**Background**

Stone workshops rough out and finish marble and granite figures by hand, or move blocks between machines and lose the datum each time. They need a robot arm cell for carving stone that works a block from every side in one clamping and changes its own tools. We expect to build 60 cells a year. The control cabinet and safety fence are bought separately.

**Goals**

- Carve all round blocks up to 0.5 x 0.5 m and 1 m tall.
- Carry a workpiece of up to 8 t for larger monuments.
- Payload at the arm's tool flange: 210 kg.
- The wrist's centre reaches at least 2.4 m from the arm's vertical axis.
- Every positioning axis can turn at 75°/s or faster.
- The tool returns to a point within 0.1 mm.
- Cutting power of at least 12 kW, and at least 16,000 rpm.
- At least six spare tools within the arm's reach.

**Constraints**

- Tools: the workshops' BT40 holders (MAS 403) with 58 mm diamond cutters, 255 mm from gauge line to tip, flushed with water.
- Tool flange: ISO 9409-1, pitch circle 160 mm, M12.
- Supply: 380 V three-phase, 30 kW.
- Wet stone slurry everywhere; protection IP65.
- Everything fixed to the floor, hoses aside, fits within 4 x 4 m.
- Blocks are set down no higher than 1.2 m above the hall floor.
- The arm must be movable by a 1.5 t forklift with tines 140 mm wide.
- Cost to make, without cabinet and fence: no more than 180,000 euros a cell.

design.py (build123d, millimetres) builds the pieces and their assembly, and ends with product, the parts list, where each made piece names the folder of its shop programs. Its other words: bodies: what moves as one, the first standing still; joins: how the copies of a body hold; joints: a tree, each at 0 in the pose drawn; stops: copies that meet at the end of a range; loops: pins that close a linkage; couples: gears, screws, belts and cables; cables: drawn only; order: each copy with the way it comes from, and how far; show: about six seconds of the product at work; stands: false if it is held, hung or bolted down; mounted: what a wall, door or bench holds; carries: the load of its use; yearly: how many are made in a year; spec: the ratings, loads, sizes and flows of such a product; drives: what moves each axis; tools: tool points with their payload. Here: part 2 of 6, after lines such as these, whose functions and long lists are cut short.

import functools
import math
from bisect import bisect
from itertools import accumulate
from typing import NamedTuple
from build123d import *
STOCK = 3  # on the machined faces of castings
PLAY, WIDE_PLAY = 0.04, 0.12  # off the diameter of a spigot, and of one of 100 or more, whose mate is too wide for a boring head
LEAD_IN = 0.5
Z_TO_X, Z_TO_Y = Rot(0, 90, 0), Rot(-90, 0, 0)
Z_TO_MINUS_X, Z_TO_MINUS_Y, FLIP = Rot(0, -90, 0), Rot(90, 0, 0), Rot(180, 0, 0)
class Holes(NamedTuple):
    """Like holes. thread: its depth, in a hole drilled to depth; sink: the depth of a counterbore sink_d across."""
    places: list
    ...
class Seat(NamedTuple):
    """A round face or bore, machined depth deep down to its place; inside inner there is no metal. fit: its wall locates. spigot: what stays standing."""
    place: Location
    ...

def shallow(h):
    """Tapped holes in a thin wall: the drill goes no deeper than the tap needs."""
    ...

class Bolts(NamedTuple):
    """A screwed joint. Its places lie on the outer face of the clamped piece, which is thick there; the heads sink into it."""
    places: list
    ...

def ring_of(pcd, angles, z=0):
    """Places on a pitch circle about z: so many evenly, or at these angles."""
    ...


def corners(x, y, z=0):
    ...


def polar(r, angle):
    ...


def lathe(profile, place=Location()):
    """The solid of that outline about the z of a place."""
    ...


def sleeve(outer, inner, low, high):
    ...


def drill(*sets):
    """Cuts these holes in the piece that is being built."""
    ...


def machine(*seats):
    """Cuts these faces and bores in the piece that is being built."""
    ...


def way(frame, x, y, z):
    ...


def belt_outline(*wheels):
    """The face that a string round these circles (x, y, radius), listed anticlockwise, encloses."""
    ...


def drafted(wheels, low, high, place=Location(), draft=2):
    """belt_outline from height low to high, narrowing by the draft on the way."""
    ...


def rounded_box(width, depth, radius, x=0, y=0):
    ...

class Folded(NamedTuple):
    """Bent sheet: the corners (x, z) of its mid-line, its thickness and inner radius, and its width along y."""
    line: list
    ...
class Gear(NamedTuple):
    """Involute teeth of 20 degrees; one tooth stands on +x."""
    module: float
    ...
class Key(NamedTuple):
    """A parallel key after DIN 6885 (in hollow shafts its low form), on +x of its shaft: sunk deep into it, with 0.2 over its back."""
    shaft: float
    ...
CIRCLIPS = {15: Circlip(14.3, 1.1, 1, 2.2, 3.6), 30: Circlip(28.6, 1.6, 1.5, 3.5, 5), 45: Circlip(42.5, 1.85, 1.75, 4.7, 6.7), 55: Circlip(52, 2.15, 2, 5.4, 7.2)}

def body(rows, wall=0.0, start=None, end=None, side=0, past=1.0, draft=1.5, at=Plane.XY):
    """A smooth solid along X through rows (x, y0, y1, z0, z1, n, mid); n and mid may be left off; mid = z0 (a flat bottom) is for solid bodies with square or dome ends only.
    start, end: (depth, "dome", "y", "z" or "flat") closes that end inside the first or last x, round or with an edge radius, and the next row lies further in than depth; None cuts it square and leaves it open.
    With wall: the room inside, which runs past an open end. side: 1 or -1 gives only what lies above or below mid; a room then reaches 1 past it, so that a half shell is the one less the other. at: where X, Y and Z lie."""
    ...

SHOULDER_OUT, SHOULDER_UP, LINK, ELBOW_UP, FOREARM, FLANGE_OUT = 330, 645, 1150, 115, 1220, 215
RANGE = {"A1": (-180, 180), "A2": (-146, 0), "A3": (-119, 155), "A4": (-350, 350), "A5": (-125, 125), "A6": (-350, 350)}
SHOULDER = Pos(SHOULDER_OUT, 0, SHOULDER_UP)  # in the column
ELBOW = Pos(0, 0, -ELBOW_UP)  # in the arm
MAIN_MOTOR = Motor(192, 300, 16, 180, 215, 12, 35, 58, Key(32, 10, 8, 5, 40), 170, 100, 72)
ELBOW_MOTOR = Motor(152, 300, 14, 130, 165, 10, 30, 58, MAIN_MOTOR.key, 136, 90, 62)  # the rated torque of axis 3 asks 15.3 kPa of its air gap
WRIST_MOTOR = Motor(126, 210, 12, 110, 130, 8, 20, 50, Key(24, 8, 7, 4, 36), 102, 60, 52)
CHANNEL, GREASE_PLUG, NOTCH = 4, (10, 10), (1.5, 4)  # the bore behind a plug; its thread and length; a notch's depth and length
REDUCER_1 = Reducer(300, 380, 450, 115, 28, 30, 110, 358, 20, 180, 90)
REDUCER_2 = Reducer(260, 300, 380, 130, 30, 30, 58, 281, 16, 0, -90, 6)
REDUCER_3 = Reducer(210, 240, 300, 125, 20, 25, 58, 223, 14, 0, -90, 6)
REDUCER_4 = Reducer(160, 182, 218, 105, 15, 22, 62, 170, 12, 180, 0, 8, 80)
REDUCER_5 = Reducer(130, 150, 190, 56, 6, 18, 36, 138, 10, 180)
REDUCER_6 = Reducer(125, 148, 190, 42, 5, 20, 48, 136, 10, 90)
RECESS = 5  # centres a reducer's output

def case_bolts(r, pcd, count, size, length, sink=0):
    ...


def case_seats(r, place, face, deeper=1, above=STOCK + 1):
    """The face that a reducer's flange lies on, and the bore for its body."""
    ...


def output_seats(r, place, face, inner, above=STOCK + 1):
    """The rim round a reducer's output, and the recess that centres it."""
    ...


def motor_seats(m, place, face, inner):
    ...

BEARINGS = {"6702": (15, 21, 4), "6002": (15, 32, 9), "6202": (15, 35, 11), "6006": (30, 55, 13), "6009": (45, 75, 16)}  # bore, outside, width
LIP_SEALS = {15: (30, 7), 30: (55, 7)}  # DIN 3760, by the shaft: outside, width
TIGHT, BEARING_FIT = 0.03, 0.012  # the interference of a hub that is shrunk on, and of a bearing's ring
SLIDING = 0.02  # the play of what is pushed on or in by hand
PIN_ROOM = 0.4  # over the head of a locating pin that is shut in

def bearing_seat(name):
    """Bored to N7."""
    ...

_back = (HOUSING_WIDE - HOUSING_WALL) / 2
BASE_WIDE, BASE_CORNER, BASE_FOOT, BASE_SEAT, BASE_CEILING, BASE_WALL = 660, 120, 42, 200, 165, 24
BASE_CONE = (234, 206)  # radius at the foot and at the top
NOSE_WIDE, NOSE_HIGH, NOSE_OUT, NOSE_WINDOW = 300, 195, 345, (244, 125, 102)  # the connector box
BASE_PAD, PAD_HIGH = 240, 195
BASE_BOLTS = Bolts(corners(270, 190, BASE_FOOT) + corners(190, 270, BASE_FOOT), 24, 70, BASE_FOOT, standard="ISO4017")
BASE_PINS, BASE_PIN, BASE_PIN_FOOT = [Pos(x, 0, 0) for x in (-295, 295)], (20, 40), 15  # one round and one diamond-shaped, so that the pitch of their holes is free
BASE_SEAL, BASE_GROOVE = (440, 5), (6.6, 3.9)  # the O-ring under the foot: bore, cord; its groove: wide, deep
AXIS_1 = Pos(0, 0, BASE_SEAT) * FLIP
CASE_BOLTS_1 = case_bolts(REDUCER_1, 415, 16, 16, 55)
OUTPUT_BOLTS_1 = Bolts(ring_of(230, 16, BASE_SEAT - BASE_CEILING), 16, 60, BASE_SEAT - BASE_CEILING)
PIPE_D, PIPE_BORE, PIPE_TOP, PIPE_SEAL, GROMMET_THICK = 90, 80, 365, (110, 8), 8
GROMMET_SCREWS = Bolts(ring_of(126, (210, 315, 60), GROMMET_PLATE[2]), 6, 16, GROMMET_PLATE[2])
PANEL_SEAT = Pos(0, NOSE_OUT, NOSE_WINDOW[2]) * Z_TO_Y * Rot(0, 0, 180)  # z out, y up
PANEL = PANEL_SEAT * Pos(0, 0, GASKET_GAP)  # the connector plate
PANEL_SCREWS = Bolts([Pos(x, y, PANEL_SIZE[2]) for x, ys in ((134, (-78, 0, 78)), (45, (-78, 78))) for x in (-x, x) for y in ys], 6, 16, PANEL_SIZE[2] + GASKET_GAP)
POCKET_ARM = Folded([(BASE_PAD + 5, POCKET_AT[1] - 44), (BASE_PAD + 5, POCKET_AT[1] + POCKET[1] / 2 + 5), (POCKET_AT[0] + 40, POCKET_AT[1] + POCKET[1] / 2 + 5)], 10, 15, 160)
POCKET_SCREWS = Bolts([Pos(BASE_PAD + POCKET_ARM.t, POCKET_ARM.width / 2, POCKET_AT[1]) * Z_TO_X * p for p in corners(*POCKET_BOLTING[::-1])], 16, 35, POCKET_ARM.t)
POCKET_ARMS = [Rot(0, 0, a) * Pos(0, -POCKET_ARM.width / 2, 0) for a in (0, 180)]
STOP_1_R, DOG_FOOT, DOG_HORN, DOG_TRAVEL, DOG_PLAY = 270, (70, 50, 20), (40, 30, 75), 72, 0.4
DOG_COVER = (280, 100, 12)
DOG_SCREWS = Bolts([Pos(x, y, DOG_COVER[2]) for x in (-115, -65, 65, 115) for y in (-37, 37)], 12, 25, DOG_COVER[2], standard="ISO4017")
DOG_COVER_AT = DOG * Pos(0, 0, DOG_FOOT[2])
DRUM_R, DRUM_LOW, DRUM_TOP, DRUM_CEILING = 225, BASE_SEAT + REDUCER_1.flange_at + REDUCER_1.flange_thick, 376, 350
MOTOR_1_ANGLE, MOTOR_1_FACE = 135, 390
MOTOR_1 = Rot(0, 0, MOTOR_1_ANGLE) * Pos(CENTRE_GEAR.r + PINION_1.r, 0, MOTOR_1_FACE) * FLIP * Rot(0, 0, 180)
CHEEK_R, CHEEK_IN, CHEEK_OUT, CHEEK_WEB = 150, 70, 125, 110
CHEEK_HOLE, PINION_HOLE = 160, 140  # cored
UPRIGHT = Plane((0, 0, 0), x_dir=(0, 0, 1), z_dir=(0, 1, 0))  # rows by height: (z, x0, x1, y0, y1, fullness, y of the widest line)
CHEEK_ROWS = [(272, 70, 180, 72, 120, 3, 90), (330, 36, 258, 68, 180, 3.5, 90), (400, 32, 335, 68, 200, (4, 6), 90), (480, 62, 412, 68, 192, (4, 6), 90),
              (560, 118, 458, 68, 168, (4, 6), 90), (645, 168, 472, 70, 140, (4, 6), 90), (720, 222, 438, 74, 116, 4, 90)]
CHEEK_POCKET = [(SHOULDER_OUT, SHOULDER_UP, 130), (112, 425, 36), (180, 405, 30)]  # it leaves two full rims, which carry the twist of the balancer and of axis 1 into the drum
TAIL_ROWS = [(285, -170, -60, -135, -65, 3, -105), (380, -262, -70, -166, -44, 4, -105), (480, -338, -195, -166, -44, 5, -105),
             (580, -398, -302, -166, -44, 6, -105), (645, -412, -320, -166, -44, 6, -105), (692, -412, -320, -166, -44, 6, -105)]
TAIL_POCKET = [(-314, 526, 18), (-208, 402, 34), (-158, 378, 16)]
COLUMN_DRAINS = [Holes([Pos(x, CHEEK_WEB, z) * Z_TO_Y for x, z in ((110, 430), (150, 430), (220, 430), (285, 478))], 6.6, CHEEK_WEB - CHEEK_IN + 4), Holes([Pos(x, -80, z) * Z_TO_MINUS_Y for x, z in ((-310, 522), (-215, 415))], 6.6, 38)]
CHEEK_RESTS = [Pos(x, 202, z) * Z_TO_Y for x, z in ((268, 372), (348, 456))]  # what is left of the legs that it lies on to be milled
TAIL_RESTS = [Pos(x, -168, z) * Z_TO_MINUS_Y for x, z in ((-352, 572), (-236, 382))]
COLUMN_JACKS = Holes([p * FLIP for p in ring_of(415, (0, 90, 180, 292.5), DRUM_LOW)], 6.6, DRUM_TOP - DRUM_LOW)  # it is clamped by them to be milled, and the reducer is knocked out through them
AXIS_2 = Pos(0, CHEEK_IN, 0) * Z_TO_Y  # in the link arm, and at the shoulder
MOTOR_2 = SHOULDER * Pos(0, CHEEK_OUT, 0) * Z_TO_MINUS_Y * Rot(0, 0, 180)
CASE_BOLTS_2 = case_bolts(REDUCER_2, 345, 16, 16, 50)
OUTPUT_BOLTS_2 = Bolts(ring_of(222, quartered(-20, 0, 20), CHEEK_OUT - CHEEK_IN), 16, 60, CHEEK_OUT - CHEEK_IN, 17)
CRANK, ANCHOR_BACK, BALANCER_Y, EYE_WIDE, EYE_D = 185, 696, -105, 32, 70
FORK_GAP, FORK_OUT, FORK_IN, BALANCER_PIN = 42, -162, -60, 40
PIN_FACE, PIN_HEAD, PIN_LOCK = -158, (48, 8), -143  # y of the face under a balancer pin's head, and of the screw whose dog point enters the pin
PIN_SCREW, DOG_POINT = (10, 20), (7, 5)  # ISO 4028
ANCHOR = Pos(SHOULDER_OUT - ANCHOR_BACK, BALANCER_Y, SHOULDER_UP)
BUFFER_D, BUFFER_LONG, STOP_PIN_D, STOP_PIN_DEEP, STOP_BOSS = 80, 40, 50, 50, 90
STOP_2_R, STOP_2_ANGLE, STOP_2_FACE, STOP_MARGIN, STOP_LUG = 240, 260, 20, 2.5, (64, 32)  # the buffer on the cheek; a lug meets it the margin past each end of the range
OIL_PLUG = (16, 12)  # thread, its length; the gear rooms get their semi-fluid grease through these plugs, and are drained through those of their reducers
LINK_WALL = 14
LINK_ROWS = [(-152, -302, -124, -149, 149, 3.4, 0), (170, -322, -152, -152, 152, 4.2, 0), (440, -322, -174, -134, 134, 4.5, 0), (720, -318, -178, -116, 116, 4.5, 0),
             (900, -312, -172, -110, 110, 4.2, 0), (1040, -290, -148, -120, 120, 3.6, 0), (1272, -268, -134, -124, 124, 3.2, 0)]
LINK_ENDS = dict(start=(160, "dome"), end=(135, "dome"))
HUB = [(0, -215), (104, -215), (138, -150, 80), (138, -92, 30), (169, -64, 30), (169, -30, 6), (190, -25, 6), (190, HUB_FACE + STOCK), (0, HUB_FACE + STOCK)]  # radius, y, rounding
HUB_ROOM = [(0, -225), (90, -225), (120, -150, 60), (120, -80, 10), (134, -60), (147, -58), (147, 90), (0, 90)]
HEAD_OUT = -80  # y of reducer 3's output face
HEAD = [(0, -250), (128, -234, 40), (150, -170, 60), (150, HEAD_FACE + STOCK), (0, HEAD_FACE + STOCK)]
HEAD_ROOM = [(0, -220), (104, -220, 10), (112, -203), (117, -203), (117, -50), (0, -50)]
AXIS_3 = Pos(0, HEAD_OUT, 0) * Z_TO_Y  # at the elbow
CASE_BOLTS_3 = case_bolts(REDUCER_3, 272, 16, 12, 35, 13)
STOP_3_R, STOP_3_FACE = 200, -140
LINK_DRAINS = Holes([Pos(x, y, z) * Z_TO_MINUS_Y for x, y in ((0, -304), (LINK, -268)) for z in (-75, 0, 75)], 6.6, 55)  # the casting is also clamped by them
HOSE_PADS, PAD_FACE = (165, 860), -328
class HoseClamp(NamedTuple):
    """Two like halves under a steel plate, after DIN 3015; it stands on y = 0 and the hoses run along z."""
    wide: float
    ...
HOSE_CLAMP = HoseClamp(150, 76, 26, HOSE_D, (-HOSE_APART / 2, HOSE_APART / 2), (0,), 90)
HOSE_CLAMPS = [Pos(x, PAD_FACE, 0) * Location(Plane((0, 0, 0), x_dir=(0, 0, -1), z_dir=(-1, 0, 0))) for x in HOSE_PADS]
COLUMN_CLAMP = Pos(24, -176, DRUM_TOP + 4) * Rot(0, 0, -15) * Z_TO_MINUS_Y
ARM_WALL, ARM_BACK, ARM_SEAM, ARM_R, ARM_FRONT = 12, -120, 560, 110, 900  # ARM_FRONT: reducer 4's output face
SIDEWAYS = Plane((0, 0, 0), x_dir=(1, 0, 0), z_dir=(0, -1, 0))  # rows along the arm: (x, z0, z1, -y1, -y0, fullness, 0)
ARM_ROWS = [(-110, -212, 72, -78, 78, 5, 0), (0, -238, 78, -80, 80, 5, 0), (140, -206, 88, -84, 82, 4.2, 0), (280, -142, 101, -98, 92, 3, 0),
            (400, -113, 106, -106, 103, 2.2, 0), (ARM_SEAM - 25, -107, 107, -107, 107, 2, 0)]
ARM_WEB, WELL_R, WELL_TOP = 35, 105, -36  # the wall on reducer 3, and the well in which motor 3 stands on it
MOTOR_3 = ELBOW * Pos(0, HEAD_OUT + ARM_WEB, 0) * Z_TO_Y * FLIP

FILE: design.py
OUTPUT_BOLTS_3 = Bolts(ring_of(170, [-23, 0, 23, 67, 90, 113, 155, 205], ARM_WEB), 16, 40, ARM_WEB, 20, washer=True)  # tightened to 110 kN, which is 240 N/mm2 under a washer
# The recess centres the reducer, so both dowels are diamond pins, relieved toward the axis; with the bolts' friction they hold three times the rated torque
DOWELS_3, DOWEL_3 = ring_of(116, (135, 315)), (20, 40)
STOP_3_LUG = [(*polar(STOP_3_R, a), 24) for a in (-4, 40)]  # from the elbow
BOX_PADS, BOX_PAD_Y, BOX_FLOOR = (-40, 90, 220, 350), 12, 116
HOSE_WAY = Pos(255, 0, -70)  # where the arm hose passes through the housing
BUSH_D, BUSH_LONG, BUSH_AT = 60, 36, (-96, 66)  # its grommet in the right wall and its potted end in the left; the y where each begins
TUBE_END = ARM_FRONT - REDUCER_4.flange_at - REDUCER_4.flange_thick
TUBE_WEB, TUBE_SPIGOT, TUBE_BORE = 24, 190, 96
TUBE_BOLTS = Bolts([Pos(ARM_SEAM + TUBE_WEB, 0, 0) * Z_TO_X * p for p in ring_of(140, 12)], 12, 60, TUBE_WEB + RECESS, washer=True)  # tightened to 60 kN
AXIS_4 = Pos(ARM_FRONT, 0, 0) * Z_TO_X
CASE_BOLTS_4 = case_bolts(REDUCER_4, 200, 16, 8, 30, 9)
BELT_PITCH, BELT_WIDE, BELT_THICK, SHAFT_TEETH, MOTOR_TEETH, BELT_CENTRES = 5, 15, 2.2, 80, 64, 144.4  # HTD 650-5M-15
PULLEY_FLANGE = (2.5, 1)  # height and thickness
WRIST_MOTOR_ANGLES = {"A4": 72, "A5": 0}  # from below toward the left
BELT_AT = {"A4": -138, "A5": -157}  # x of the front edges


def pulley_r(teeth):
    return round(teeth * BELT_PITCH / 2 / math.pi - 0.57, 1)


CASE = Pos(ARM_BACK, 0, 0) * Z_TO_X  # the belt case: z forward, x down
CASE_DEEP, CASE_FLOOR, CASE_WALL, SPACER_LONG, SPACER_NOSE = 85, 25, 17, 75, 17
CASE_WHEELS = [(0, 0, 78), *[(*polar(BELT_CENTRES, WRIST_MOTOR_ANGLES[a]), 68) for a in ("A5", "A4")]]
CASE_OUTLINE = [(x, y, r + CASE_WALL) for x, y, r in CASE_WHEELS]
CASE_LUGS = [(x + dx, y + dy) for (x, y, r), angles in zip(CASE_WHEELS, ((155, 210, 265), (-50, 25), (47, 122))) for dx, dy in (polar(r + 7, a) for a in angles)]
CASE_SCREWS = Bolts([Pos(x, y, -CASE_DEEP) * FLIP for x, y in CASE_LUGS], 6, 90, CASE_DEEP, 7)
CASE_DOWELS, CASE_DOWEL = [Pos(*polar(86, 182)), Pos(BELT_CENTRES, 0) * Pos(*polar(76, -12))], (6, 16)  # a round and a diamond pin line up the bearings of the outer and the middle shaft
CASE_DIAMOND = Location(Plane(CASE_DOWELS[1].position, x_dir=CASE_DOWELS[1].position - CASE_DOWELS[0].position, z_dir=(0, 0, -1)))  # relieved toward the round one
# Motors 4 and 5 stand on plates that slide 4 each way: inward to hook the belt on, through the window; outward, by a spring balance, to tension it
BELT_TAKE_UP, MOTOR_PLATE = 4, 10
MOTOR_PLATES = {a: Rot(0, 0, angle) * Pos(BELT_CENTRES, 0, -CASE_DEEP - MOTOR_PLATE) for a, angle in WRIST_MOTOR_ANGLES.items()}
PLATE_SCREWS = Bolts([p * FLIP for p in corners(14, 72)], 8, 25, MOTOR_PLATE)
WRIST_MOTORS = {"A4": MOTOR_PLATES["A4"] * Rot(0, 0, -90), "A5": MOTOR_PLATES["A5"], "A6": Pos(0, 0, -CASE_DEEP - SPACER_LONG)}  # all plugs look down
SPACER_SCREWS = WRIST_MOTOR.bolts(extra=SPACER_LONG)._replace(length=100)
WINDOW_ANGLE, WINDOW_SIZE, WINDOW_COVER = WRIST_MOTOR_ANGLES["A4"] / 2, (44, 130), (74, 160, 3)  # in the wall between the two motors
WINDOW = Rot(0, 0, WINDOW_ANGLE) * Pos(polar(BELT_CENTRES, WINDOW_ANGLE)[0] + CASE_OUTLINE[1][2] - 3.5, 0, -39) * Z_TO_X
WINDOW_SCREWS = Bolts(corners(30, 72, WINDOW_COVER[2]), 5, 10, WINDOW_COVER[2])


class Shaft(NamedTuple):
    """From back to front along its axis, with a key near each end. seats: where it is ground to k6; elsewhere it is under its size by under. clips: where its circlips lie."""
    d: float
    bore: float
    back: float
    front: float
    key: Key
    keys: tuple
    seats: tuple
    clips: tuple
    under: float = SLIDING
    widened: float = 0  # its grooves, on their unloaded side

    def grooves(self):
        return [(low, high + self.widened) for low, high in map(CIRCLIPS[self.d].span, self.clips)]

    def rounds(self):
        """Its lengths of one diameter: (diameter, from, to)."""
        marks, lengths = sorted({self.back, self.front, *[z for span in (*self.seats, *self.grooves()) for z in span]}), []
        for low, high in zip(marks, marks[1:]):
            within = lambda spans: any(a <= low and high <= b for a, b in spans)
            d = CIRCLIPS[self.d].groove if within(self.grooves()) else self.d + BEARING_FIT if within(self.seats) else self.d - self.under
            lengths.append((d, lengths.pop()[1] if lengths and lengths[-1][0] == d else low, high))
        return lengths

    def profile(self):
        (r0, z0), *between, (r1, z1) = [(d / 2, z) for d, *ends in self.rounds() for z in ends]
        return [(self.bore / 2, z0), (r0 - LEAD_IN, z0), (r0, z0 + LEAD_IN), *between, (r1, z1 - LEAD_IN), (r1 - LEAD_IN, z1), (self.bore / 2, z1)]


CARTRIDGE_D, CARTRIDGE_FLANGE, CARTRIDGE_FRONT = 70, (100, 8), -88  # carries the middle shaft in the wrist's neck
MITRE_BACK, GEAR_SHIM = 32, (20, 4)  # from its apex; the ring behind it, outside and thick, is ground to set the mesh and takes the thrust to the bearing
MITRE_BEARING = MITRE_BACK + GEAR_SHIM[1]
BEVEL_SEAT = MITRE_BEARING + BEARINGS["6202"][2]  # the floor of the inner shaft's bearing, from the bevel pinion's apex
_wide, _clip = BEARINGS["6006"][2], CIRCLIPS[30].thick
MIDDLE_BEARINGS = (FOREARM + CARTRIDGE_FRONT - _wide, ARM_FRONT + LIP_SEALS[30][1] + 1, ARM_BACK - CASE_DEEP + SPACER_NOSE - _wide)  # x of their backs; the last floats in the motor spacer
_front, _middle, _rear = MIDDLE_BEARINGS
SHAFT_4 = Shaft(45, 33, -154, 870, Key(45, 14, 6, 4, 25), (-138, 850), (), (ARM_BACK - CIRCLIPS[45].thick, ARM_BACK + BEARINGS["6009"][2]), 0)  # ground hollow shafting
SHAFT_5 = Shaft(30, 22, -205, FOREARM - 58, Key(30, 8, 5, 3, 25), (-171, FOREARM - 73), ((-205, -150), (_middle, _middle + _wide), (_front - 1, FOREARM - 58)),
                (_rear - _clip, _rear + _wide, _front - _clip), 0.05)  # hollow shafting, bought ground to k6
SHAFT_6 = Shaft(15, 0, -225, FOREARM - 14, Key(15, 5, 5, 3, 14), (-215, FOREARM - 23), ((FOREARM - BEVEL_SEAT - 0.5, FOREARM - 14),), (FOREARM - BEVEL_SEAT - CIRCLIPS[15].thick,),
                widened=0.5)  # too long for the lathe, so its groove is as wide as an end mill
# Three sealed bearings on the inner shaft, each with a bonded rubber sleeve that takes up the tube's tolerance, are pushed into the middle one. The inner shaft, at 3070 rpm, would whirl from 8000; the middle one, at 2420, from 4400
STEADY_AT, STEADY_SLEEVE = (180, 580, 980), 22.2
RETAINER, RETAINER_SCREWS = (104, 68, 4), Bolts(ring_of(92, 4, 4), 5, 16, 4)  # clamps the outer shaft's bearing in the arm housing: outside, inside, thick
SET_SCREW = (6, 6)


class Pulley(NamedTuple):
    """Teeth from z = 0, then a hub. Its one flange lies before the teeth or behind them, and its mate's on the belt's other side. A set screw holds it on its key, unless it is shrunk on."""
    teeth: int
    key: Key
    flange_behind: bool
    hub: float = 0
    hub_long: float = 0
    shrunk: bool = False

    def holes(self):
        r, z = (self.hub / 2, BELT_WIDE + 2 + self.hub_long / 2) if self.hub else (pulley_r(self.teeth), BELT_WIDE / 2 + 1)
        return [] if self.shrunk else [over_key(self.key, r, z)]


def over_key(key, r, z):
    """The tapped hole for a set screw, from radius r to the keyway."""
    return Holes([Pos(r, 0, z) * Z_TO_X], SET_SCREW[0], r - key.roof, r - key.roof)


def set_screw_in(hole):
    """Where the screw's top lies: its tip bears on the key."""
    return hole.places[0] * Pos(0, 0, SET_SCREW[1] - hole.depth - 0.2)


OUTER_PULLEY, MIDDLE_PULLEY = Pulley(SHAFT_TEETH, SHAFT_4.key, True, 66, 14), Pulley(SHAFT_TEETH, SHAFT_5.key, False, 52, 12)
MOTOR_PULLEY = Pulley(MOTOR_TEETH, WRIST_MOTOR.key, True, 44, 36, shrunk=True)

# ======================================================================================================================
# Wrist
# ======================================================================================================================
WRIST_BACK = ARM_FRONT - FOREARM
NECK_R, NECK_BORE, COLLAR_R, COLLAR_THICK, BARREL_R, BARREL_OUT = 57, 84, 98, 25, 95, 62
SWING_IN = -100  # y of reducer 5's output face
BARREL_IN = SWING_IN + REDUCER_5.flange_at + REDUCER_5.flange_thick
OUTPUT_BOLTS_4 = Bolts(ring_of(140, 12, COLLAR_THICK), 10, 40, COLLAR_THICK)
AXIS_4_IN_WRIST = Pos(WRIST_BACK, 0, 0) * Z_TO_X
AXIS_5 = Pos(0, SWING_IN, 0) * Z_TO_MINUS_Y
CASE_BOLTS_5 = case_bolts(REDUCER_5, 171, 12, 8, 25, 9)
CAP_BORE, CAP_D, CAP_THICK, CAP_REACH = 112, 168, 14, BARREL_OUT - MITRE_BEARING
CAP = Pos(0, BARREL_OUT, 0) * Z_TO_Y
CAP_SCREWS = Bolts(ring_of(140, 6, CAP_THICK - 2), 6, 16, CAP_THICK - 2, 6.5)


class Bevel(NamedTuple):
    """Straight bevel gear: its apex at the origin, its hub toward +z as far as back."""
    module: float
    teeth: int
    mate: int
    face: float
    hub: float
    back: float
    key: Key

    @property
    def pitch(self):
        return math.atan2(self.teeth, self.mate)

    @property
    def cone(self):
        return self.module * self.teeth / 2 / math.sin(self.pitch)

    @property
    def root(self):
        return self.pitch - math.atan(1.25 * self.module / self.cone)

    def on_cone(self, length, angle):
        """(radius, z) at that angle from the axis, on the back cone that lies so far from the apex."""
        return length * math.sin(angle) / math.cos(angle - self.pitch), length * math.cos(angle) / math.cos(angle - self.pitch)

    @property
    def toe(self):
        return self.on_cone(self.cone - self.face, self.root - 0.01)


BEVEL_SHIM = (37, 1)  # sets the pinion's mesh and takes its thrust to the bearing
BEVEL_PINION = Bevel(2.5, 24, 36, 12, 44, -CARTRIDGE_FRONT - BEVEL_SHIM[1], SHAFT_5.key)
BEVEL_WHEEL = Bevel(2.5, 36, 24, 12, 56, 43, Key(30, 8, 5, 3, 14))
MITRE = Bevel(2, 20, 20, 8, 28, MITRE_BACK, SHAFT_6.key)
# Three spur gears in a greased room of the swing's cheek lead axis 6 from the cross shaft to the side shaft; its peak torque is 170 N/mm2 at their roots
SWING_GEAR, IDLER_GEAR, SWING_GEAR_WIDE = Gear(2, 26, 0.06), Gear(2, 39, 0.06), 15
IDLER_X = SWING_GEAR.r + IDLER_GEAR.r
SIDE_SHAFT_X, CHEEK_FACE, GEAR_FLOOR = 2 * IDLER_X, -140, 119  # the shafts run along -y, and the floor and what follows are measured along them
GEARS_AT = GEAR_FLOOR + GEAR_SHIM[1]
CROSS_BEARING, SIDE_BEARING = GEAR_FLOOR - BEARINGS["6002"][2], GEAR_FLOOR - BEARINGS["6202"][2]
_back, _front, _key, _clip = -MITRE_BEARING - BEARINGS["6002"][2], GEARS_AT + SWING_GEAR_WIDE + 1, GEARS_AT + SWING_GEAR_WIDE / 2, CIRCLIPS[15].thick
CROSS_SHAFT = Shaft(15, 0, _back, _front, SHAFT_6.key, (-24, _key), ((_back, 0.5 - MITRE.toe[1]), (CROSS_BEARING - 0.5, _front)), (-MITRE.toe[1], CROSS_BEARING - _clip))
SIDE_SHAFT = Shaft(15, 0, 14, _front, SHAFT_6.key, (23, _key), ((14, BEVEL_SEAT + 0.5), (SIDE_BEARING - 0.5, _front)), (BEVEL_SEAT, SIDE_BEARING - _clip))
SIDE_SLEEVE_D, SIDE_FLANGE = 44, (61, 110, 4)  # the side shaft goes in as one with its bearings and mitre gear, in a screwed sleeve; its flange: across, where, thick
SIDE_SCREWS = Bolts(ring_of(53, 4, sum(SIDE_FLANGE[1:])), 4, 12, SIDE_FLANGE[2])
IDLER_LIP, IDLER_PIN_DEEP, IDLER_COLLAR = 2, 14, 19
SWING_CHEEK, CHEEK_TAPER = [(0, 0, BARREL_R), (SIDE_SHAFT_X, 0, 55)], 13
COVER_OUTLINE = [(0, 0, 84), (SIDE_SHAFT_X, 0, 44)]
GEAR_ROOM = [(0, 0, 66), (SIDE_SHAFT_X, 0, 31)]
COVER_HIGH, COVER_RIM = 12, 4
COVER_LUGS = [polar(75, a) for a in (75, 145, 215, 285)] + [(SIDE_SHAFT_X + x, y) for x, y in (polar(37.5, a) for a in (-55, 55))]
COVER_SCREWS = Bolts([Pos(x, y, COVER_HIGH) for x, y in COVER_LUGS], 5, 16, COVER_HIGH, COVER_HIGH - COVER_RIM)
COVER = Pos(0, CHEEK_FACE, 0) * Z_TO_MINUS_Y
COVER_PORT = Holes([Pos(25, -38, COVER_HIGH)], GREASE_PLUG[0], COVER_HIGH, COVER_HIGH)
OUTPUT_BOLTS_5 = Bolts(ring_of(104, 12, SWING_IN + GEAR_FLOOR), 10, 25, SWING_IN + GEAR_FLOOR, 10.5)
FLANGE_D, FLANGE_THICK, FLANGE_PILOT, FLANGE_RECESS = 200, 18, 100, 8  # outside, holes and recess of ISO 9409-1-160-11-M12: 100 H7, and 12 H7 for the pin
AXIS_6 = Pos(FLANGE_OUT - FLANGE_THICK, 0, 0) * Z_TO_X
NOSE_FACE = FLANGE_OUT - FLANGE_THICK - REDUCER_6.flange_at - REDUCER_6.flange_thick
SWING_NOSE = [(0, 99), (33, 99, 10), (72, 128, 60), (95, 160, 30), (95, NOSE_FACE + STOCK), (0, NOSE_FACE + STOCK)]  # radius, x
SWING_ROOM = [(0, 107), (27, 107), (50, 128), (58, 157), (71, 157), (71, 230), (0, 230)]
CASE_BOLTS_6 = case_bolts(REDUCER_6, 170, 12, 8, 20, 9)
OUTPUT_BOLTS_6 = Bolts(ring_of(72, 10, FLANGE_THICK - FLANGE_RECESS), 8, 20, FLANGE_THICK - FLANGE_RECESS, 3)
DOWELS_6, DOWEL_6, DOWEL_6_FOOT = ring_of(90, (0, 180)), (8, 20), 7  # diamond pins, shut in as at axis 3

# ======================================================================================================================
# Spindle, bracket and hose box
# ======================================================================================================================
SPINDLE_D, SPINDLE_BACK, SPINDLE_NOSE, SPINDLE_FLANGE = 120, -265, 190, (156, 14)
SLEEVE_D, SLEEVE_RING, SLEEVE_BACK, SLEEVE_FRONT = 172, (188, 30), -100, 100
FOOT_D, FOOT_THICK, BRACKET_NECK = 186, 18, 128
FLANGE_PCD, FLANGE_ANGLES, FLANGE_PIN_SIZE = 160, range(30, 360, 30), (12, 24)
BRACKET_BOLTS = Bolts(ring_of(FLANGE_PCD, [a for a in FLANGE_ANGLES if a != 180], FOOT_THICK), 12, 35, FOOT_THICK, standard="ISO4017")
FLANGE_PIN = ring_of(FLANGE_PCD, [0])
SPINDLE_SCREWS = Bolts(ring_of(140, 8, SLEEVE_FRONT + SPINDLE_FLANGE[1]), 8, 25, SPINDLE_FLANGE[1], 5)
STRUT = Pos(0, 100, 0) * Z_TO_Y  # carries the hose's end: z away from the spindle, y back along it
STRUT_SIZE, STRUT_FROM, HOLDER_Z, SPINDLE_HOSE = (50, 385, 12), 10, -335, 60
HOSE_HOLDER = HoseClamp(110, 86, 3, SPINDLE_HOSE, (0,), (-42, 42), 100)
STRUT_SCREWS = Bolts([Pos(0, y, STRUT_SIZE[2]) for y in (30, 70)], 8, 25, STRUT_SIZE[2])
HOLDER_ON_STRUT = Pos(0, -HOLDER_Z, STRUT_SIZE[2]) * Location(Plane((0, 0, 0), x_dir=(0, 1, 0), z_dir=(1, 0, 0)))
HOLDER_Y = STRUT.position.Y + STRUT_SIZE[2] + HOSE_HOLDER.high / 2
TAPER = (44.45, 25.4, 65.4)  # BT40: at the gauge line, at the end, long
HOLDER_FLANGE, V_GROOVE, DRIVE_SLOT = (63, 2, 27), (16.6, 10, 53), (16.1, 22.6, 23)  # MAS 403: across, from, to; its middle, width, root; wide, from the axis, as far as
PULL_STUD = (23, 6, 10, 28, 15, 35)  # MAS P40T-1: its collar across and long, its neck across and to where, its head across and to where
HOLDER_LONG, TOOL_D, TOOL_LONG, TOOL_THREAD = 205, 58, 50, 20.955  # G1/2
BOX_BACK, BOX_FRONT, BOX_Y, BOX_WIDE, BOX_HIGH, BOX_ROUND, BOX_END, BOX_SHEET = -175, 410, 62, 132, 120, 22, 30, 2
BOX = Pos(0, BOX_Y, BOX_FLOOR)  # in the arm
FLOOR_THICK = 5
BOX_FLOOR_SCREWS = Bolts([Pos(x, BOX_PAD_Y - BOX_Y, FLOOR_THICK) for x in BOX_PADS], 8, 20, FLOOR_THICK)
BOX_ENDS = [Pos(x, 0, FLOOR_THICK) * Location(Plane((0, 0, 0), x_dir=(0, 1, 0), z_dir=(1, 0, 0))) for x in (BOX_BACK, BOX_FRONT - BOX_END)]
BOX_END_SCREWS = Bolts([Pos(x, -FLOOR_THICK, BOX_END / 2) * Z_TO_MINUS_Y for x in (-45, 45)], 6, 20, FLOOR_THICK)
BOX_COVER_SCREWS = Bolts([Pos(s * (BOX_WIDE / 2 + BOX_SHEET), 36, BOX_END / 2) * Rot(0, s * 90, 0) for s in (-1, 1)], 6, 16, BOX_SHEET)
_side, _top = (BOX_WIDE + BOX_SHEET) / 2, BOX_HIGH + BOX_SHEET / 2
BOX_COVER = Folded([(_side, -FLOOR_THICK), (_side, _top), (-_side, _top), (-_side, -FLOOR_THICK)], BOX_SHEET, BOX_ROUND, BOX_FRONT - BOX_BACK)
BOX_COVER_PLACE = Pos(BOX_BACK, 0, FLOOR_THICK) * Rot(0, 0, -90)
HOSE_HIGH, SPRING_D, SPRING_WIRE, COLLAR_LONG, SPRING_SEAT = 66, 84, 6, 30, 8
SPRING_LONG = BOX_FRONT - BOX_BACK - 2 * BOX_END - COLLAR_LONG + 2 * SPRING_SEAT
SPRING_ROOM, COLLAR_RIB = 0.4, (1.5, 3)  # in its seats; the collar's rib lies in a groove of the hose: high, wide
PROTECTOR, FLOOR_HOSE, HOSE_COUPLING = (10, 36), 34, (13, 50)  # the rings that take the rubbing off a hose: wall, long; the floor hose, and its coupling's wall and length
SPINDLE_HOSE_RINGS = [(830, 172, 55, (0.87, 0.1, -0.49)), (911, 176, -3, (0.77, 0, -0.64))]  # in the arm: x, y, z and the hose's heading
ELBOW_RING, LOOP_RING, COUPLING_AT = (214, -346, -70, (0.68, 0.74, 0)), (-460, -425, 350, (0.6, -0.1, -0.8)), (165, -1420, 70, (0.13, 0.95, -0.28))  # in the arm, in the column, on the slab


# ======================================================================================================================
# Castings: each has a skin and a room as cast, seats that are milled, and holes
# ======================================================================================================================
def joined(first, *others):
    for other in others:
        first = first.fuse(other)
    return first


def less(first, *others):
    for other in others:
        first = first.cut(other)
    return first


def in_xz(wheels, low, high, draft=2):
    """drafted, with circles (x, z, radius) and heights along y."""
    return drafted([(x, -z, r) for x, z, r in wheels][::-1], low, high, Z_TO_Y, draft)


def roof(place, size=700, draft=1.2):
    """What lies over a roof whose ridge is the x of a place. Cut off a flat face, it gives that its draft to both sides."""
    fall = size / 2 * math.tan(math.radians(draft))
    gable = Wire.make_polygon([(-size / 2, y, z) for y, z in ((0, 0), (size / 2, -fall), (size / 2, 30), (-size / 2, 30), (-size / 2, -fall))])
    return Solid.extrude(Face(gable), (size, 0, 0)).moved(place)


def boss(d, high, place, draft=3):
    return lathe([(0, 0), (d / 2 + high * math.tan(math.radians(draft)), 0), (d / 2, high), (0, high)], place * Pos(0, 0, -high))


def port(place, wall):
    """A tapped hole through a wall, for an oil plug that lies 2 under its mouth."""
    return Holes([place], OIL_PLUG[0], wall, wall)


def stop_bore(face):
    return Seat(face * Pos(0, 0, -STOP_PIN_DEEP), STOP_PIN_D, STOP_PIN_DEEP, 0, True)


def dowel_holes(places, dowel, more=0):
    """For one half of each dowel, which is thus shut in."""
    return Holes(places, dowel[0], dowel[1] / 2 + more, blind=True, reamed=True)


@functools.cache
def base_skin():
    foot, top = BASE_CONE
    cone = [(0, 20), (foot + 25, 20), (foot + 24, BASE_FOOT + 1), (foot + 2, BASE_FOOT + 8, 16),
            (top, BASE_SEAT + RECESS + STOCK, 8), (0, BASE_SEAT + RECESS + STOCK)]
    return joined(drafted(rounded_box(BASE_WIDE, BASE_WIDE, BASE_CORNER), -STOCK, BASE_FOOT + STOCK), lathe(cone),
                  drafted(rounded_box(NOSE_WIDE + 12, 240, 14, 0, NOSE_OUT + 2 * STOCK - 120.2), -STOCK, NOSE_HIGH + STOCK, draft=1.1),
                  drafted(rounded_box(2 * (BASE_PAD + STOCK) + 12, POCKET_ARM.width + 20, 12), 20, PAD_HIGH))


@functools.cache
def base_room():
    foot, top = BASE_CONE
    wide, high, middle = NOSE_WINDOW
    cone = [(0, -70), (foot - BASE_WALL - 4, -70), (foot - BASE_WALL, -STOCK), (top - BASE_WALL + 8, BASE_CEILING - 20), (top - BASE_WALL - 10, BASE_CEILING - STOCK),
            (PIPE_D / 2, BASE_CEILING - STOCK), (PIPE_D / 2 - 2, BASE_SEAT + 50), (0, BASE_SEAT + 50)]
    return joined(lathe(cone), in_xz(rounded_box(wide, high, 14, 0, middle), 120, NOSE_OUT + 60, 0))


BASE_SEATS = [Seat(FLIP, 2 * BASE_WIDE, STOCK + 1), Seat(Pos(0, 0, BASE_CEILING) * FLIP, 280, STOCK + 1, PIPE_D - 10), *output_seats(REDUCER_1, AXIS_1, 424, PIPE_D - 10),
              *[Seat(p, 50, STOCK + 1) for p in BASE_BOLTS.places]]
BASE_SEAL_SEAT = Seat(Pos(0, 0, BASE_GROOVE[1]) * FLIP, BASE_SEAL[0] + 2 * BASE_GROOVE[0], BASE_GROOVE[1], spigot=BASE_SEAL[0])
BASE_SIDES = [Seat(PANEL_SEAT, 400, 14), *[Seat(Rot(0, 0, a) * Pos(BASE_PAD, 0, 150) * Z_TO_X, 206, 14) for a in (0, 180)]]
BASE_HOLES = [BASE_BOLTS.clear(), OUTPUT_BOLTS_1.moved(AXIS_1).clear(), dowel_holes([p * FLIP for p in BASE_PINS], BASE_PIN, 2),
              PANEL_SCREWS.moved(PANEL).tapped(), *[POCKET_SCREWS.moved(p).tapped() for p in POCKET_ARMS], DOG_SCREWS.moved(DOG_COVER_AT).tapped()]
DOG_FACE_FROM = STOP_1_R - DOG_COVER[1] / 2 - 2


def dog_pocket_outline():
    return belt_outline(*rounded_box(DOG_FOOT[0] + 2 * DOG_TRAVEL, DOG_FOOT[1] + DOG_PLAY, 11, 0, STOP_1_R))


def make_base():
    with BuildPart() as base:
        add(base_skin())
        add(base_room(), mode=Mode.SUBTRACT)
        machine(*BASE_SEATS)
        machine(*BASE_SIDES, BASE_SEAL_SEAT)
        with Locations((0, DOG_FACE_FROM, NOSE_HIGH)):
            Box(2 * NOSE_WIDE, NOSE_OUT, 2 * STOCK, align=(Align.CENTER, Align.MIN, Align.MIN), mode=Mode.SUBTRACT)
        extrude(dog_pocket_outline().moved(Pos(0, 0, NOSE_HIGH)), DOG_FOOT[2], dir=(0, 0, -1), mode=Mode.SUBTRACT)
        drill(*BASE_HOLES)
    return base.part


@functools.cache
def column_skin():
    drum = [(0, DRUM_LOW - STOCK), (DRUM_R, DRUM_LOW - STOCK), (DRUM_R - 3, DRUM_TOP, 20), (0, DRUM_TOP)]
    cheek = less(body(CHEEK_ROWS, at=UPRIGHT), in_xz([(x, z, r + 6) for x, z, r in CHEEK_POCKET], 230, CHEEK_WEB, 3))
    ring = [(0, CHEEK_IN - RECESS - STOCK), (CHEEK_R - 2, CHEEK_IN - RECESS - STOCK), (CHEEK_R, 90), (CHEEK_R - 2, CHEEK_OUT + STOCK, 14), (0, CHEEK_OUT + STOCK)]
    fork = Solid.make_box(180, FORK_GAP, 110).moved(ANCHOR * Pos(-90, -FORK_GAP / 2, -50))
    tail = less(body(TAIL_ROWS, end=(46, "z"), at=UPRIGHT), in_xz([(x, z, r + 4) for x, z, r in TAIL_POCKET], -180, -80, 4), fork)
    pad = drafted(rounded_box(MAIN_MOTOR.square + 16, MAIN_MOTOR.square + 16, 34), MOTOR_1_FACE - DRUM_LOW + STOCK, -STOCK, MOTOR_1, 1.2)
    ear = drafted([(STOP_1_R, 0, STOP_BOSS / 2 + 3), (DRUM_R - 50, 0, 80)], DRUM_LOW - STOCK, DRUM_LOW + STOP_PIN_DEEP + 18)
    return joined(lathe(drum), pad, cheek, lathe(ring, SHOULDER * Z_TO_Y), tail, ear, boss(STOP_BOSS, 70, STOP_2 * Pos(0, 0, STOCK), 2), *[boss(28, 36, p) for p in CHEEK_RESTS + TAIL_RESTS],
                  boss(46, 20, COLUMN_CLAMP * Z_TO_Y * Pos(0, 0, STOCK))).cut(lathe(sleeve(CHEEK_HOLE, 0, 0, 200), SHOULDER * Z_TO_Y))


@functools.cache
def column_room():
    bore = REDUCER_1.body / 2 - STOCK
    gears = [(0, DRUM_LOW - 60), (bore, DRUM_LOW - 60), (bore, DRUM_CEILING - 3), (bore - 3, DRUM_CEILING), (PIPE_D / 2 + 3, DRUM_CEILING), (PIPE_D / 2 + 3, DRUM_TOP + 50), (0, DRUM_TOP + 50)]
    return joined(lathe(gears), lathe(sleeve(PINION_HOLE, 0, -40, 50), MOTOR_1))


STOP_1 = Pos(STOP_1_R, 0, DRUM_LOW) * FLIP
STOP_2 = SHOULDER * Pos(polar(STOP_2_R, STOP_2_ANGLE)[0], STOP_2_FACE, polar(STOP_2_R, STOP_2_ANGLE)[1]) * Z_TO_MINUS_Y
COLUMN_PIN = ANCHOR * Pos(0, PIN_FACE - BALANCER_Y, 0) * Z_TO_MINUS_Y
COLUMN_SEATS = [*case_seats(REDUCER_1, AXIS_1, 2 * (STOP_1_R + STOP_BOSS)), *motor_seats(MAIN_MOTOR, MOTOR_1, 270, PINION_HOLE),
                Seat(Pos(0, 0, DRUM_TOP - GROMMET_THICK - PIPE_SEAL[1]), PIPE_SEAL[0], 36, PIPE_D, True),
                *output_seats(REDUCER_2, SHOULDER * AXIS_2, 2 * CHEEK_R + 4, CHEEK_HOLE), *motor_seats(MAIN_MOTOR, MOTOR_2, 256, CHEEK_HOLE),
                Seat(STOP_2, STOP_BOSS + 6, STOCK + 1), stop_bore(STOP_2), stop_bore(STOP_1), Seat(COLUMN_CLAMP * Z_TO_Y, 54, STOCK + 1), Seat(ANCHOR * Pos(0, 64, 0) * Z_TO_MINUS_Y, BALANCER_PIN, 128, 0, True),
                Seat(COLUMN_PIN, PIN_HEAD[0] + 2, 10)]
COLUMN_OIL = Rot(0, 0, -25) * Pos(140, 0, DRUM_TOP)
COLUMN_HOLES = [CASE_BOLTS_1.moved(AXIS_1).tapped(), MAIN_MOTOR.bolts(MOTOR_1).tapped(), OUTPUT_BOLTS_2.moved(SHOULDER * AXIS_2).clear(), MAIN_MOTOR.bolts(MOTOR_2).tapped(),
                port(COLUMN_OIL, DRUM_TOP - DRUM_CEILING), HOSE_CLAMP.screws().moved(COLUMN_CLAMP).tapped(), Holes([ANCHOR * Pos(0, PIN_LOCK - BALANCER_Y, 50)], PIN_SCREW[0], 32, 32),
                GROMMET_SCREWS.moved(Pos(0, 0, DRUM_TOP)).tapped(), COLUMN_JACKS, *COLUMN_DRAINS]


def make_column():
    with BuildPart() as column:
        add(column_skin())
        add(column_room(), mode=Mode.SUBTRACT)
        machine(*COLUMN_SEATS)
        drill(*COLUMN_HOLES)
    return column.part


def crank_lug(low, high):
    """One ear of the fork for the balancer's rod; it thins toward its tip."""
    ears = [belt_outline((0, -CRANK, 40), (0, -80, 66)).outer_wire().moved(Z_TO_Y * Pos(0, 0, y) * Pos(0, -80, 0) * Rot(lean, 0, 0) * Pos(0, 80, 0)) for y, lean in ((low, -1.2), (high, 1.2))]
    return Solid.make_loft(ears, ruled=True)


STOP_2_ENDS = [STOP_2_ANGLE + RANGE["A2"][1] + STOP_MARGIN, STOP_2_ANGLE + RANGE["A2"][0] - STOP_MARGIN]  # where the buffer then lies in the link arm


@functools.cache
def link_skin():
    gap = FORK_GAP / 2
    stops = [drafted(rounded_box(*STOP_LUG, 8, x + (BUFFER_D + STOP_LUG[0]) / 2, -7), 0.45 * z, 1.08 * z, draft=1.2) for x, z in (polar(STOP_2_R, a) for a in STOP_2_ENDS)]
    return joined(body(LINK_ROWS, **LINK_ENDS), lathe(HUB, Z_TO_Y), lathe(HEAD, Pos(LINK, 0, 0) * Z_TO_Y), crank_lug(FORK_OUT, BALANCER_Y - gap), crank_lug(BALANCER_Y + gap, FORK_IN),
                  *[drafted(rounded_box(40, 30, 6, x, PAD_FACE - STOCK + 14.5), 0, side * HOSE_CLAMP.wide / 2, draft=1.1) for x in HOSE_PADS for side in (1, -1)], boss(STOP_BOSS, 50, STOP_3 * Pos(0, 0, STOCK), 2), *stops)


@functools.cache
def link_room():
    behind_stop = boss(STOP_BOSS, 60, STOP_3 * Pos(0, 0, -STOP_PIN_DEEP - LINK_WALL) * FLIP)
    return joined(less(body(LINK_ROWS, LINK_WALL, **LINK_ENDS), behind_stop), lathe(HUB_ROOM, Z_TO_Y), lathe(HEAD_ROOM, Pos(LINK, 0, 0) * Z_TO_Y))

STOP_3 = Pos(LINK - STOP_3_R, STOP_3_FACE, 0) * Z_TO_Y
LINK_PIN = Pos(0, PIN_FACE, CRANK) * Z_TO_MINUS_Y
LINK_SEATS = [*case_seats(REDUCER_2, AXIS_2, REDUCER_2.flange + 10), *case_seats(REDUCER_3, Pos(LINK, 0, 0) * AXIS_3, REDUCER_3.flange + 10), Seat(STOP_3, STOP_BOSS + 6, STOCK + 1), stop_bore(STOP_3),
              *[Seat(Pos(x, PAD_FACE, 0) * Z_TO_MINUS_Y, 170, STOCK + 1) for x in HOSE_PADS], Seat(Pos(0, FORK_IN + 2, CRANK) * Z_TO_MINUS_Y, BALANCER_PIN, 110, 0, True), Seat(LINK_PIN, PIN_HEAD[0] + 2, 10)]
LINK_HOLES = [CASE_BOLTS_2.moved(AXIS_2).tapped(), CASE_BOLTS_3.moved(Pos(LINK, 0, 0) * AXIS_3).tapped(),
              *[HOSE_CLAMP.screws().moved(p).tapped(30) for p in HOSE_CLAMPS], Holes([Pos(0, PIN_LOCK, CRANK + 42)], PIN_SCREW[0], 24, 24), LINK_DRAINS]


def make_link_arm():
    with BuildPart() as link:
        add(link_skin())
        add(link_room(), mode=Mode.SUBTRACT)
        machine(*LINK_SEATS)
        drill(*LINK_HOLES)
    return link.part


def motor_well(more, low):
    """The round well of motor 3, flat on top to let the shafts pass; more is added to its radius, and about half of that on top."""
    top = WELL_TOP + more * 0.55
    well = lathe([(0, low), (WELL_R + more, low), (WELL_R + more + 4, 120), (0, 120)], ELBOW * Z_TO_Y)
    return well.cut(Solid.make_box(400, 400, 200, Plane((-200, -200, top - 3))).moved(Rot(1.5, 0, 0) * Pos(0, 0, 4)))


@functools.cache
def arm_skin():
    flange = drafted(CASE_OUTLINE, -STOCK, 30, CASE).cut(roof(CASE * Pos(0, 0, 26)))
    collar = lathe([(0, ARM_SEAM - 70), (ARM_R - 8, ARM_SEAM - 70), (ARM_R, ARM_SEAM - 35, 60), (ARM_R, ARM_SEAM + STOCK), (0, ARM_SEAM + STOCK)], Z_TO_X)
    face = HEAD_OUT - RECESS - STOCK
    drum = lathe([(0, face), (117, face), (121, 0), (118, 84, 8), (0, 84)], ELBOW * Z_TO_Y)
    lug = in_xz([(x, z - ELBOW_UP, r) for x, z, r in STOP_3_LUG], -20, -122)
    pads = [in_xz(rounded_box(40, 60, 8, x, BOX_FLOOR + STOCK - 30), 0, y) for x in BOX_PADS for y in (-8, 54)]
    return joined(less(joined(body(ARM_ROWS, at=SIDEWAYS), collar, drum, lug, *pads), motor_well(0, HEAD_OUT + ARM_WEB + STOCK)), flange)


@functools.cache
def arm_room():
    rows = [(ARM_BACK + 12, *ARM_ROWS[0][1:]), *ARM_ROWS[1:]]
    room = less(body(rows, ARM_WALL, start=(24, "flat"), end=(24, "flat"), at=SIDEWAYS), motor_well(ARM_WALL + 2, -120))
    return joined(room.solids().sort_by(SortBy.VOLUME)[-1], lathe(sleeve(TUBE_BORE, 0, ARM_SEAM - 90, ARM_SEAM + 70), Z_TO_X), lathe(sleeve(64, 0, ARM_BACK - 60, ARM_BACK + 30), Z_TO_X))


ARM_SEATS = [*output_seats(REDUCER_3, ELBOW * AXIS_3, 246, 0, 16), Seat(ELBOW * AXIS_3 * Pos(0, 0, ARM_WEB) * FLIP, 64, ARM_WEB),
             Seat(MOTOR_3 * FLIP * Pos(0, 0, -RECESS), ELBOW_MOTOR.pilot, RECESS + STOCK + 1, 0, True),
             Seat(Pos(ARM_SEAM - 0.5, 0, 0) * Z_TO_X, 2 * ARM_R + 10, STOCK + 1, TUBE_BORE - 10), Seat(Pos(ARM_SEAM - RECESS, 0, 0) * Z_TO_X, TUBE_SPIGOT, RECESS, TUBE_BORE - 10, True),
             Seat(CASE * Pos(60, 50, 0) * FLIP, 440, STOCK + 1), Seat(CASE * Pos(0, 0, BEARINGS["6009"][2]) * FLIP, bearing_seat("6009"), BEARINGS["6009"][2], 60, True),
             *[Seat(HOSE_WAY * side * Pos(0, 0, 50), BUSH_D, 50) for side in (Z_TO_Y, Z_TO_MINUS_Y)], *[Seat(Pos(x, BOX_PAD_Y + 12, BOX_FLOOR), 76, STOCK + 1) for x in BOX_PADS]]
MOTOR_3_FLOOR = rounded_box(ELBOW_MOTOR.square + 4, ELBOW_MOTOR.square + 4, 20, 0, -ELBOW_UP)
ARM_HOLES = [OUTPUT_BOLTS_3.moved(ELBOW * AXIS_3).clear(STOCK), ELBOW_MOTOR.bolts(MOTOR_3).tapped(), TUBE_BOLTS.tapped(34), CASE_SCREWS.moved(CASE).tapped(),
             shallow(BOX_FLOOR_SCREWS.moved(BOX).tapped()), dowel_holes([ELBOW * AXIS_3 * p * FLIP for p in DOWELS_3], DOWEL_3), RETAINER_SCREWS.moved(CASE * FLIP).tapped(),
             dowel_holes([CASE * p * FLIP for p in CASE_DOWELS], CASE_DOWEL)]


def make_arm_housing():
    with BuildPart() as housing:
        add(arm_skin())
        add(arm_room(), mode=Mode.SUBTRACT)
        machine(*ARM_SEATS)
        add(in_xz(MOTOR_3_FLOOR, HEAD_OUT + ARM_WEB, HEAD_OUT + ARM_WEB + STOCK + 1, 0), mode=Mode.SUBTRACT)
        drill(*ARM_HOLES)
    return housing.part


@functools.cache
def tube_skin():
    back = ARM_SEAM - RECESS - STOCK
    return lathe([(0, back), (ARM_R, back), (ARM_R + 1.5, 740, 4000), (ARM_R, TUBE_END + STOCK), (0, TUBE_END + STOCK)], Z_TO_X)


@functools.cache
def tube_room():
    bore, web, r = REDUCER_4.body / 2 - STOCK, ARM_SEAM + TUBE_WEB + STOCK, ARM_R - ARM_WALL
    return lathe([(0, ARM_SEAM - 70), (TUBE_BORE / 2, ARM_SEAM - 70), (TUBE_BORE / 2, web), (r, web, 12), (r + 1, 720), (r, TUBE_END - 95, 20), (bore, TUBE_END - 69),
                  (bore, TUBE_END + 70), (0, TUBE_END + 70)], Z_TO_X)


TUBE_SEATS = [*case_seats(REDUCER_4, AXIS_4, 2 * ARM_R + 10), Seat(Pos(ARM_SEAM - RECESS, 0, 0) * Z_TO_MINUS_X, 2 * ARM_R + 10, STOCK + 1, TUBE_BORE - 10),
              Seat(Pos(ARM_SEAM, 0, 0) * Z_TO_MINUS_X, 2 * ARM_R + 10, RECESS, spigot=TUBE_SPIGOT - WIDE_PLAY)]
TUBE_HOLES = [CASE_BOLTS_4.moved(AXIS_4).tapped(), TUBE_BOLTS.clear(STOCK)]


def make_arm_tube():
    with BuildPart() as tube:
        add(tube_skin())
        add(tube_room(), mode=Mode.SUBTRACT)
        machine(*TUBE_SEATS)
        drill(*TUBE_HOLES)
    return tube.part


def belt_case_skin():
    return drafted(CASE_OUTLINE, STOCK, -CASE_DEEP - STOCK, draft=1)


def belt_case_room():
    return joined(drafted(CASE_WHEELS, STOCK, CASE_FLOOR - CASE_DEEP, draft=1.5), drafted(CASE_WHEELS, STOCK, 40))


def make_belt_case():
    with BuildPart() as case:
        add(belt_case_skin())
        add(belt_case_room(), mode=Mode.SUBTRACT)
        machine(*CASE_SEATS)
        extrude(window_outline().moved(WINDOW), -CASE_WALL - 2, dir=way(WINDOW, 0, 0, 1), mode=Mode.SUBTRACT)
        drill(*CASE_HOLES)
    return case.part


def window_outline():
    return belt_outline(*rounded_box(*WINDOW_SIZE, 12))


PULLEY_WAY = 116  # lets a motor's pulley through, wherever its plate stands
CASE_SEATS = [Seat(Pos(60, 50, 0), 440, STOCK + 1), Seat(Pos(60, 50, -CASE_DEEP) * FLIP, 440, STOCK + 1), Seat(WINDOW, 260, STOCK + 2),
              *[Seat(p * Pos(0, 0, MOTOR_PLATE + CASE_FLOOR + 1) * FLIP, PULLEY_WAY, CASE_FLOOR + 1) for p in MOTOR_PLATES.values()],
              Seat(Pos(0, 0, CASE_FLOOR + 1 - CASE_DEEP) * FLIP, WRIST_MOTOR.pilot, CASE_FLOOR + 1, 0, True)]
CASE_HOLES = [CASE_SCREWS.clear(), SPACER_SCREWS.moved(WRIST_MOTORS["A6"]).tapped(), *[PLATE_SCREWS.moved(p).tapped() for p in MOTOR_PLATES.values()], WINDOW_SCREWS.moved(WINDOW).tapped(),
              dowel_holes(CASE_DOWELS, CASE_DOWEL, PIN_ROOM)]


@functools.cache
def wrist_skin():
    back, collar = WRIST_BACK - RECESS - STOCK, WRIST_BACK + COLLAR_THICK
    neck = [(0, back), (COLLAR_R, back), (COLLAR_R, collar + 2), (NECK_R + 1, collar + 8, 3), (NECK_R - 1, -130), (NECK_R - 3, -40), (0, -40)]
    barrel = [(0, BARREL_IN - STOCK), (BARREL_R - 1, BARREL_IN - STOCK), (BARREL_R + 1, 0), (BARREL_R - 1, 36, 60), (BARREL_R - 11, BARREL_OUT + STOCK), (0, BARREL_OUT + STOCK)]
    return joined(lathe(neck, Z_TO_X), lathe(barrel, Z_TO_Y))


@functools.cache
def wrist_room():
    bore = REDUCER_5.body / 2 - STOCK
    neck = [(0, WRIST_BACK - 70), (CARTRIDGE_D / 2 - STOCK, WRIST_BACK - 70), (CARTRIDGE_D / 2 - STOCK, WRIST_BACK + 40), (NECK_BORE / 2, WRIST_BACK + 56), (NECK_BORE / 2, -110), (CARTRIDGE_D / 2 + 2, -96),
            (CARTRIDGE_D / 2 + 2, -20), (0, -20)]
    barrel = [(0, BARREL_IN - 60), (bore, BARREL_IN - 60), (bore, -42), (bore + 6, -34), (bore + 6, 24), (bore - 6, 38), (CAP_BORE / 2 - STOCK, 40), (CAP_BORE / 2 - STOCK, BARREL_OUT + 60), (0, BARREL_OUT + 60)]
    return joined(lathe(neck, Z_TO_X), lathe(barrel, Z_TO_Y))


WRIST_SEATS = [*output_seats(REDUCER_4, AXIS_4_IN_WRIST, 2 * COLLAR_R + 10, CARTRIDGE_D - 12),
               Seat(AXIS_4_IN_WRIST * Pos(0, 0, CARTRIDGE_FLANGE[1]) * FLIP, CARTRIDGE_FLANGE[0] + 1, CARTRIDGE_FLANGE[1], CARTRIDGE_D - 12),
               Seat(AXIS_4_IN_WRIST * Pos(0, 0, 52) * FLIP, CARTRIDGE_D, 52 - CARTRIDGE_FLANGE[1], CARTRIDGE_D - 9, True),
               *case_seats(REDUCER_5, AXIS_5, 2 * BARREL_R + 10, 3), Seat(CAP, 2 * BARREL_R, STOCK + 1, CAP_BORE - 12), Seat(CAP * Pos(0, 0, -24), CAP_BORE, 24, CAP_BORE - 9, True),
               Seat(AXIS_4_IN_WRIST * Pos(0, 0, COLLAR_THICK), 2 * COLLAR_R + 4, 12, spigot=2 * NECK_R + 6)]
WRIST_OIL = Pos(BARREL_R + 1, 0, 0) * Z_TO_X
WRIST_HOLES = [port(WRIST_OIL, 20), OUTPUT_BOLTS_4.moved(AXIS_4_IN_WRIST).clear(), CASE_BOLTS_5.moved(AXIS_5).tapped(), CAP_SCREWS.moved(CAP).tapped()]


def make_wrist_body():
    with BuildPart() as wrist:
        add(wrist_skin())
        add(wrist_room(), mode=Mode.SUBTRACT)
        machine(*WRIST_SEATS)
        drill(*WRIST_HOLES)
    return wrist.part
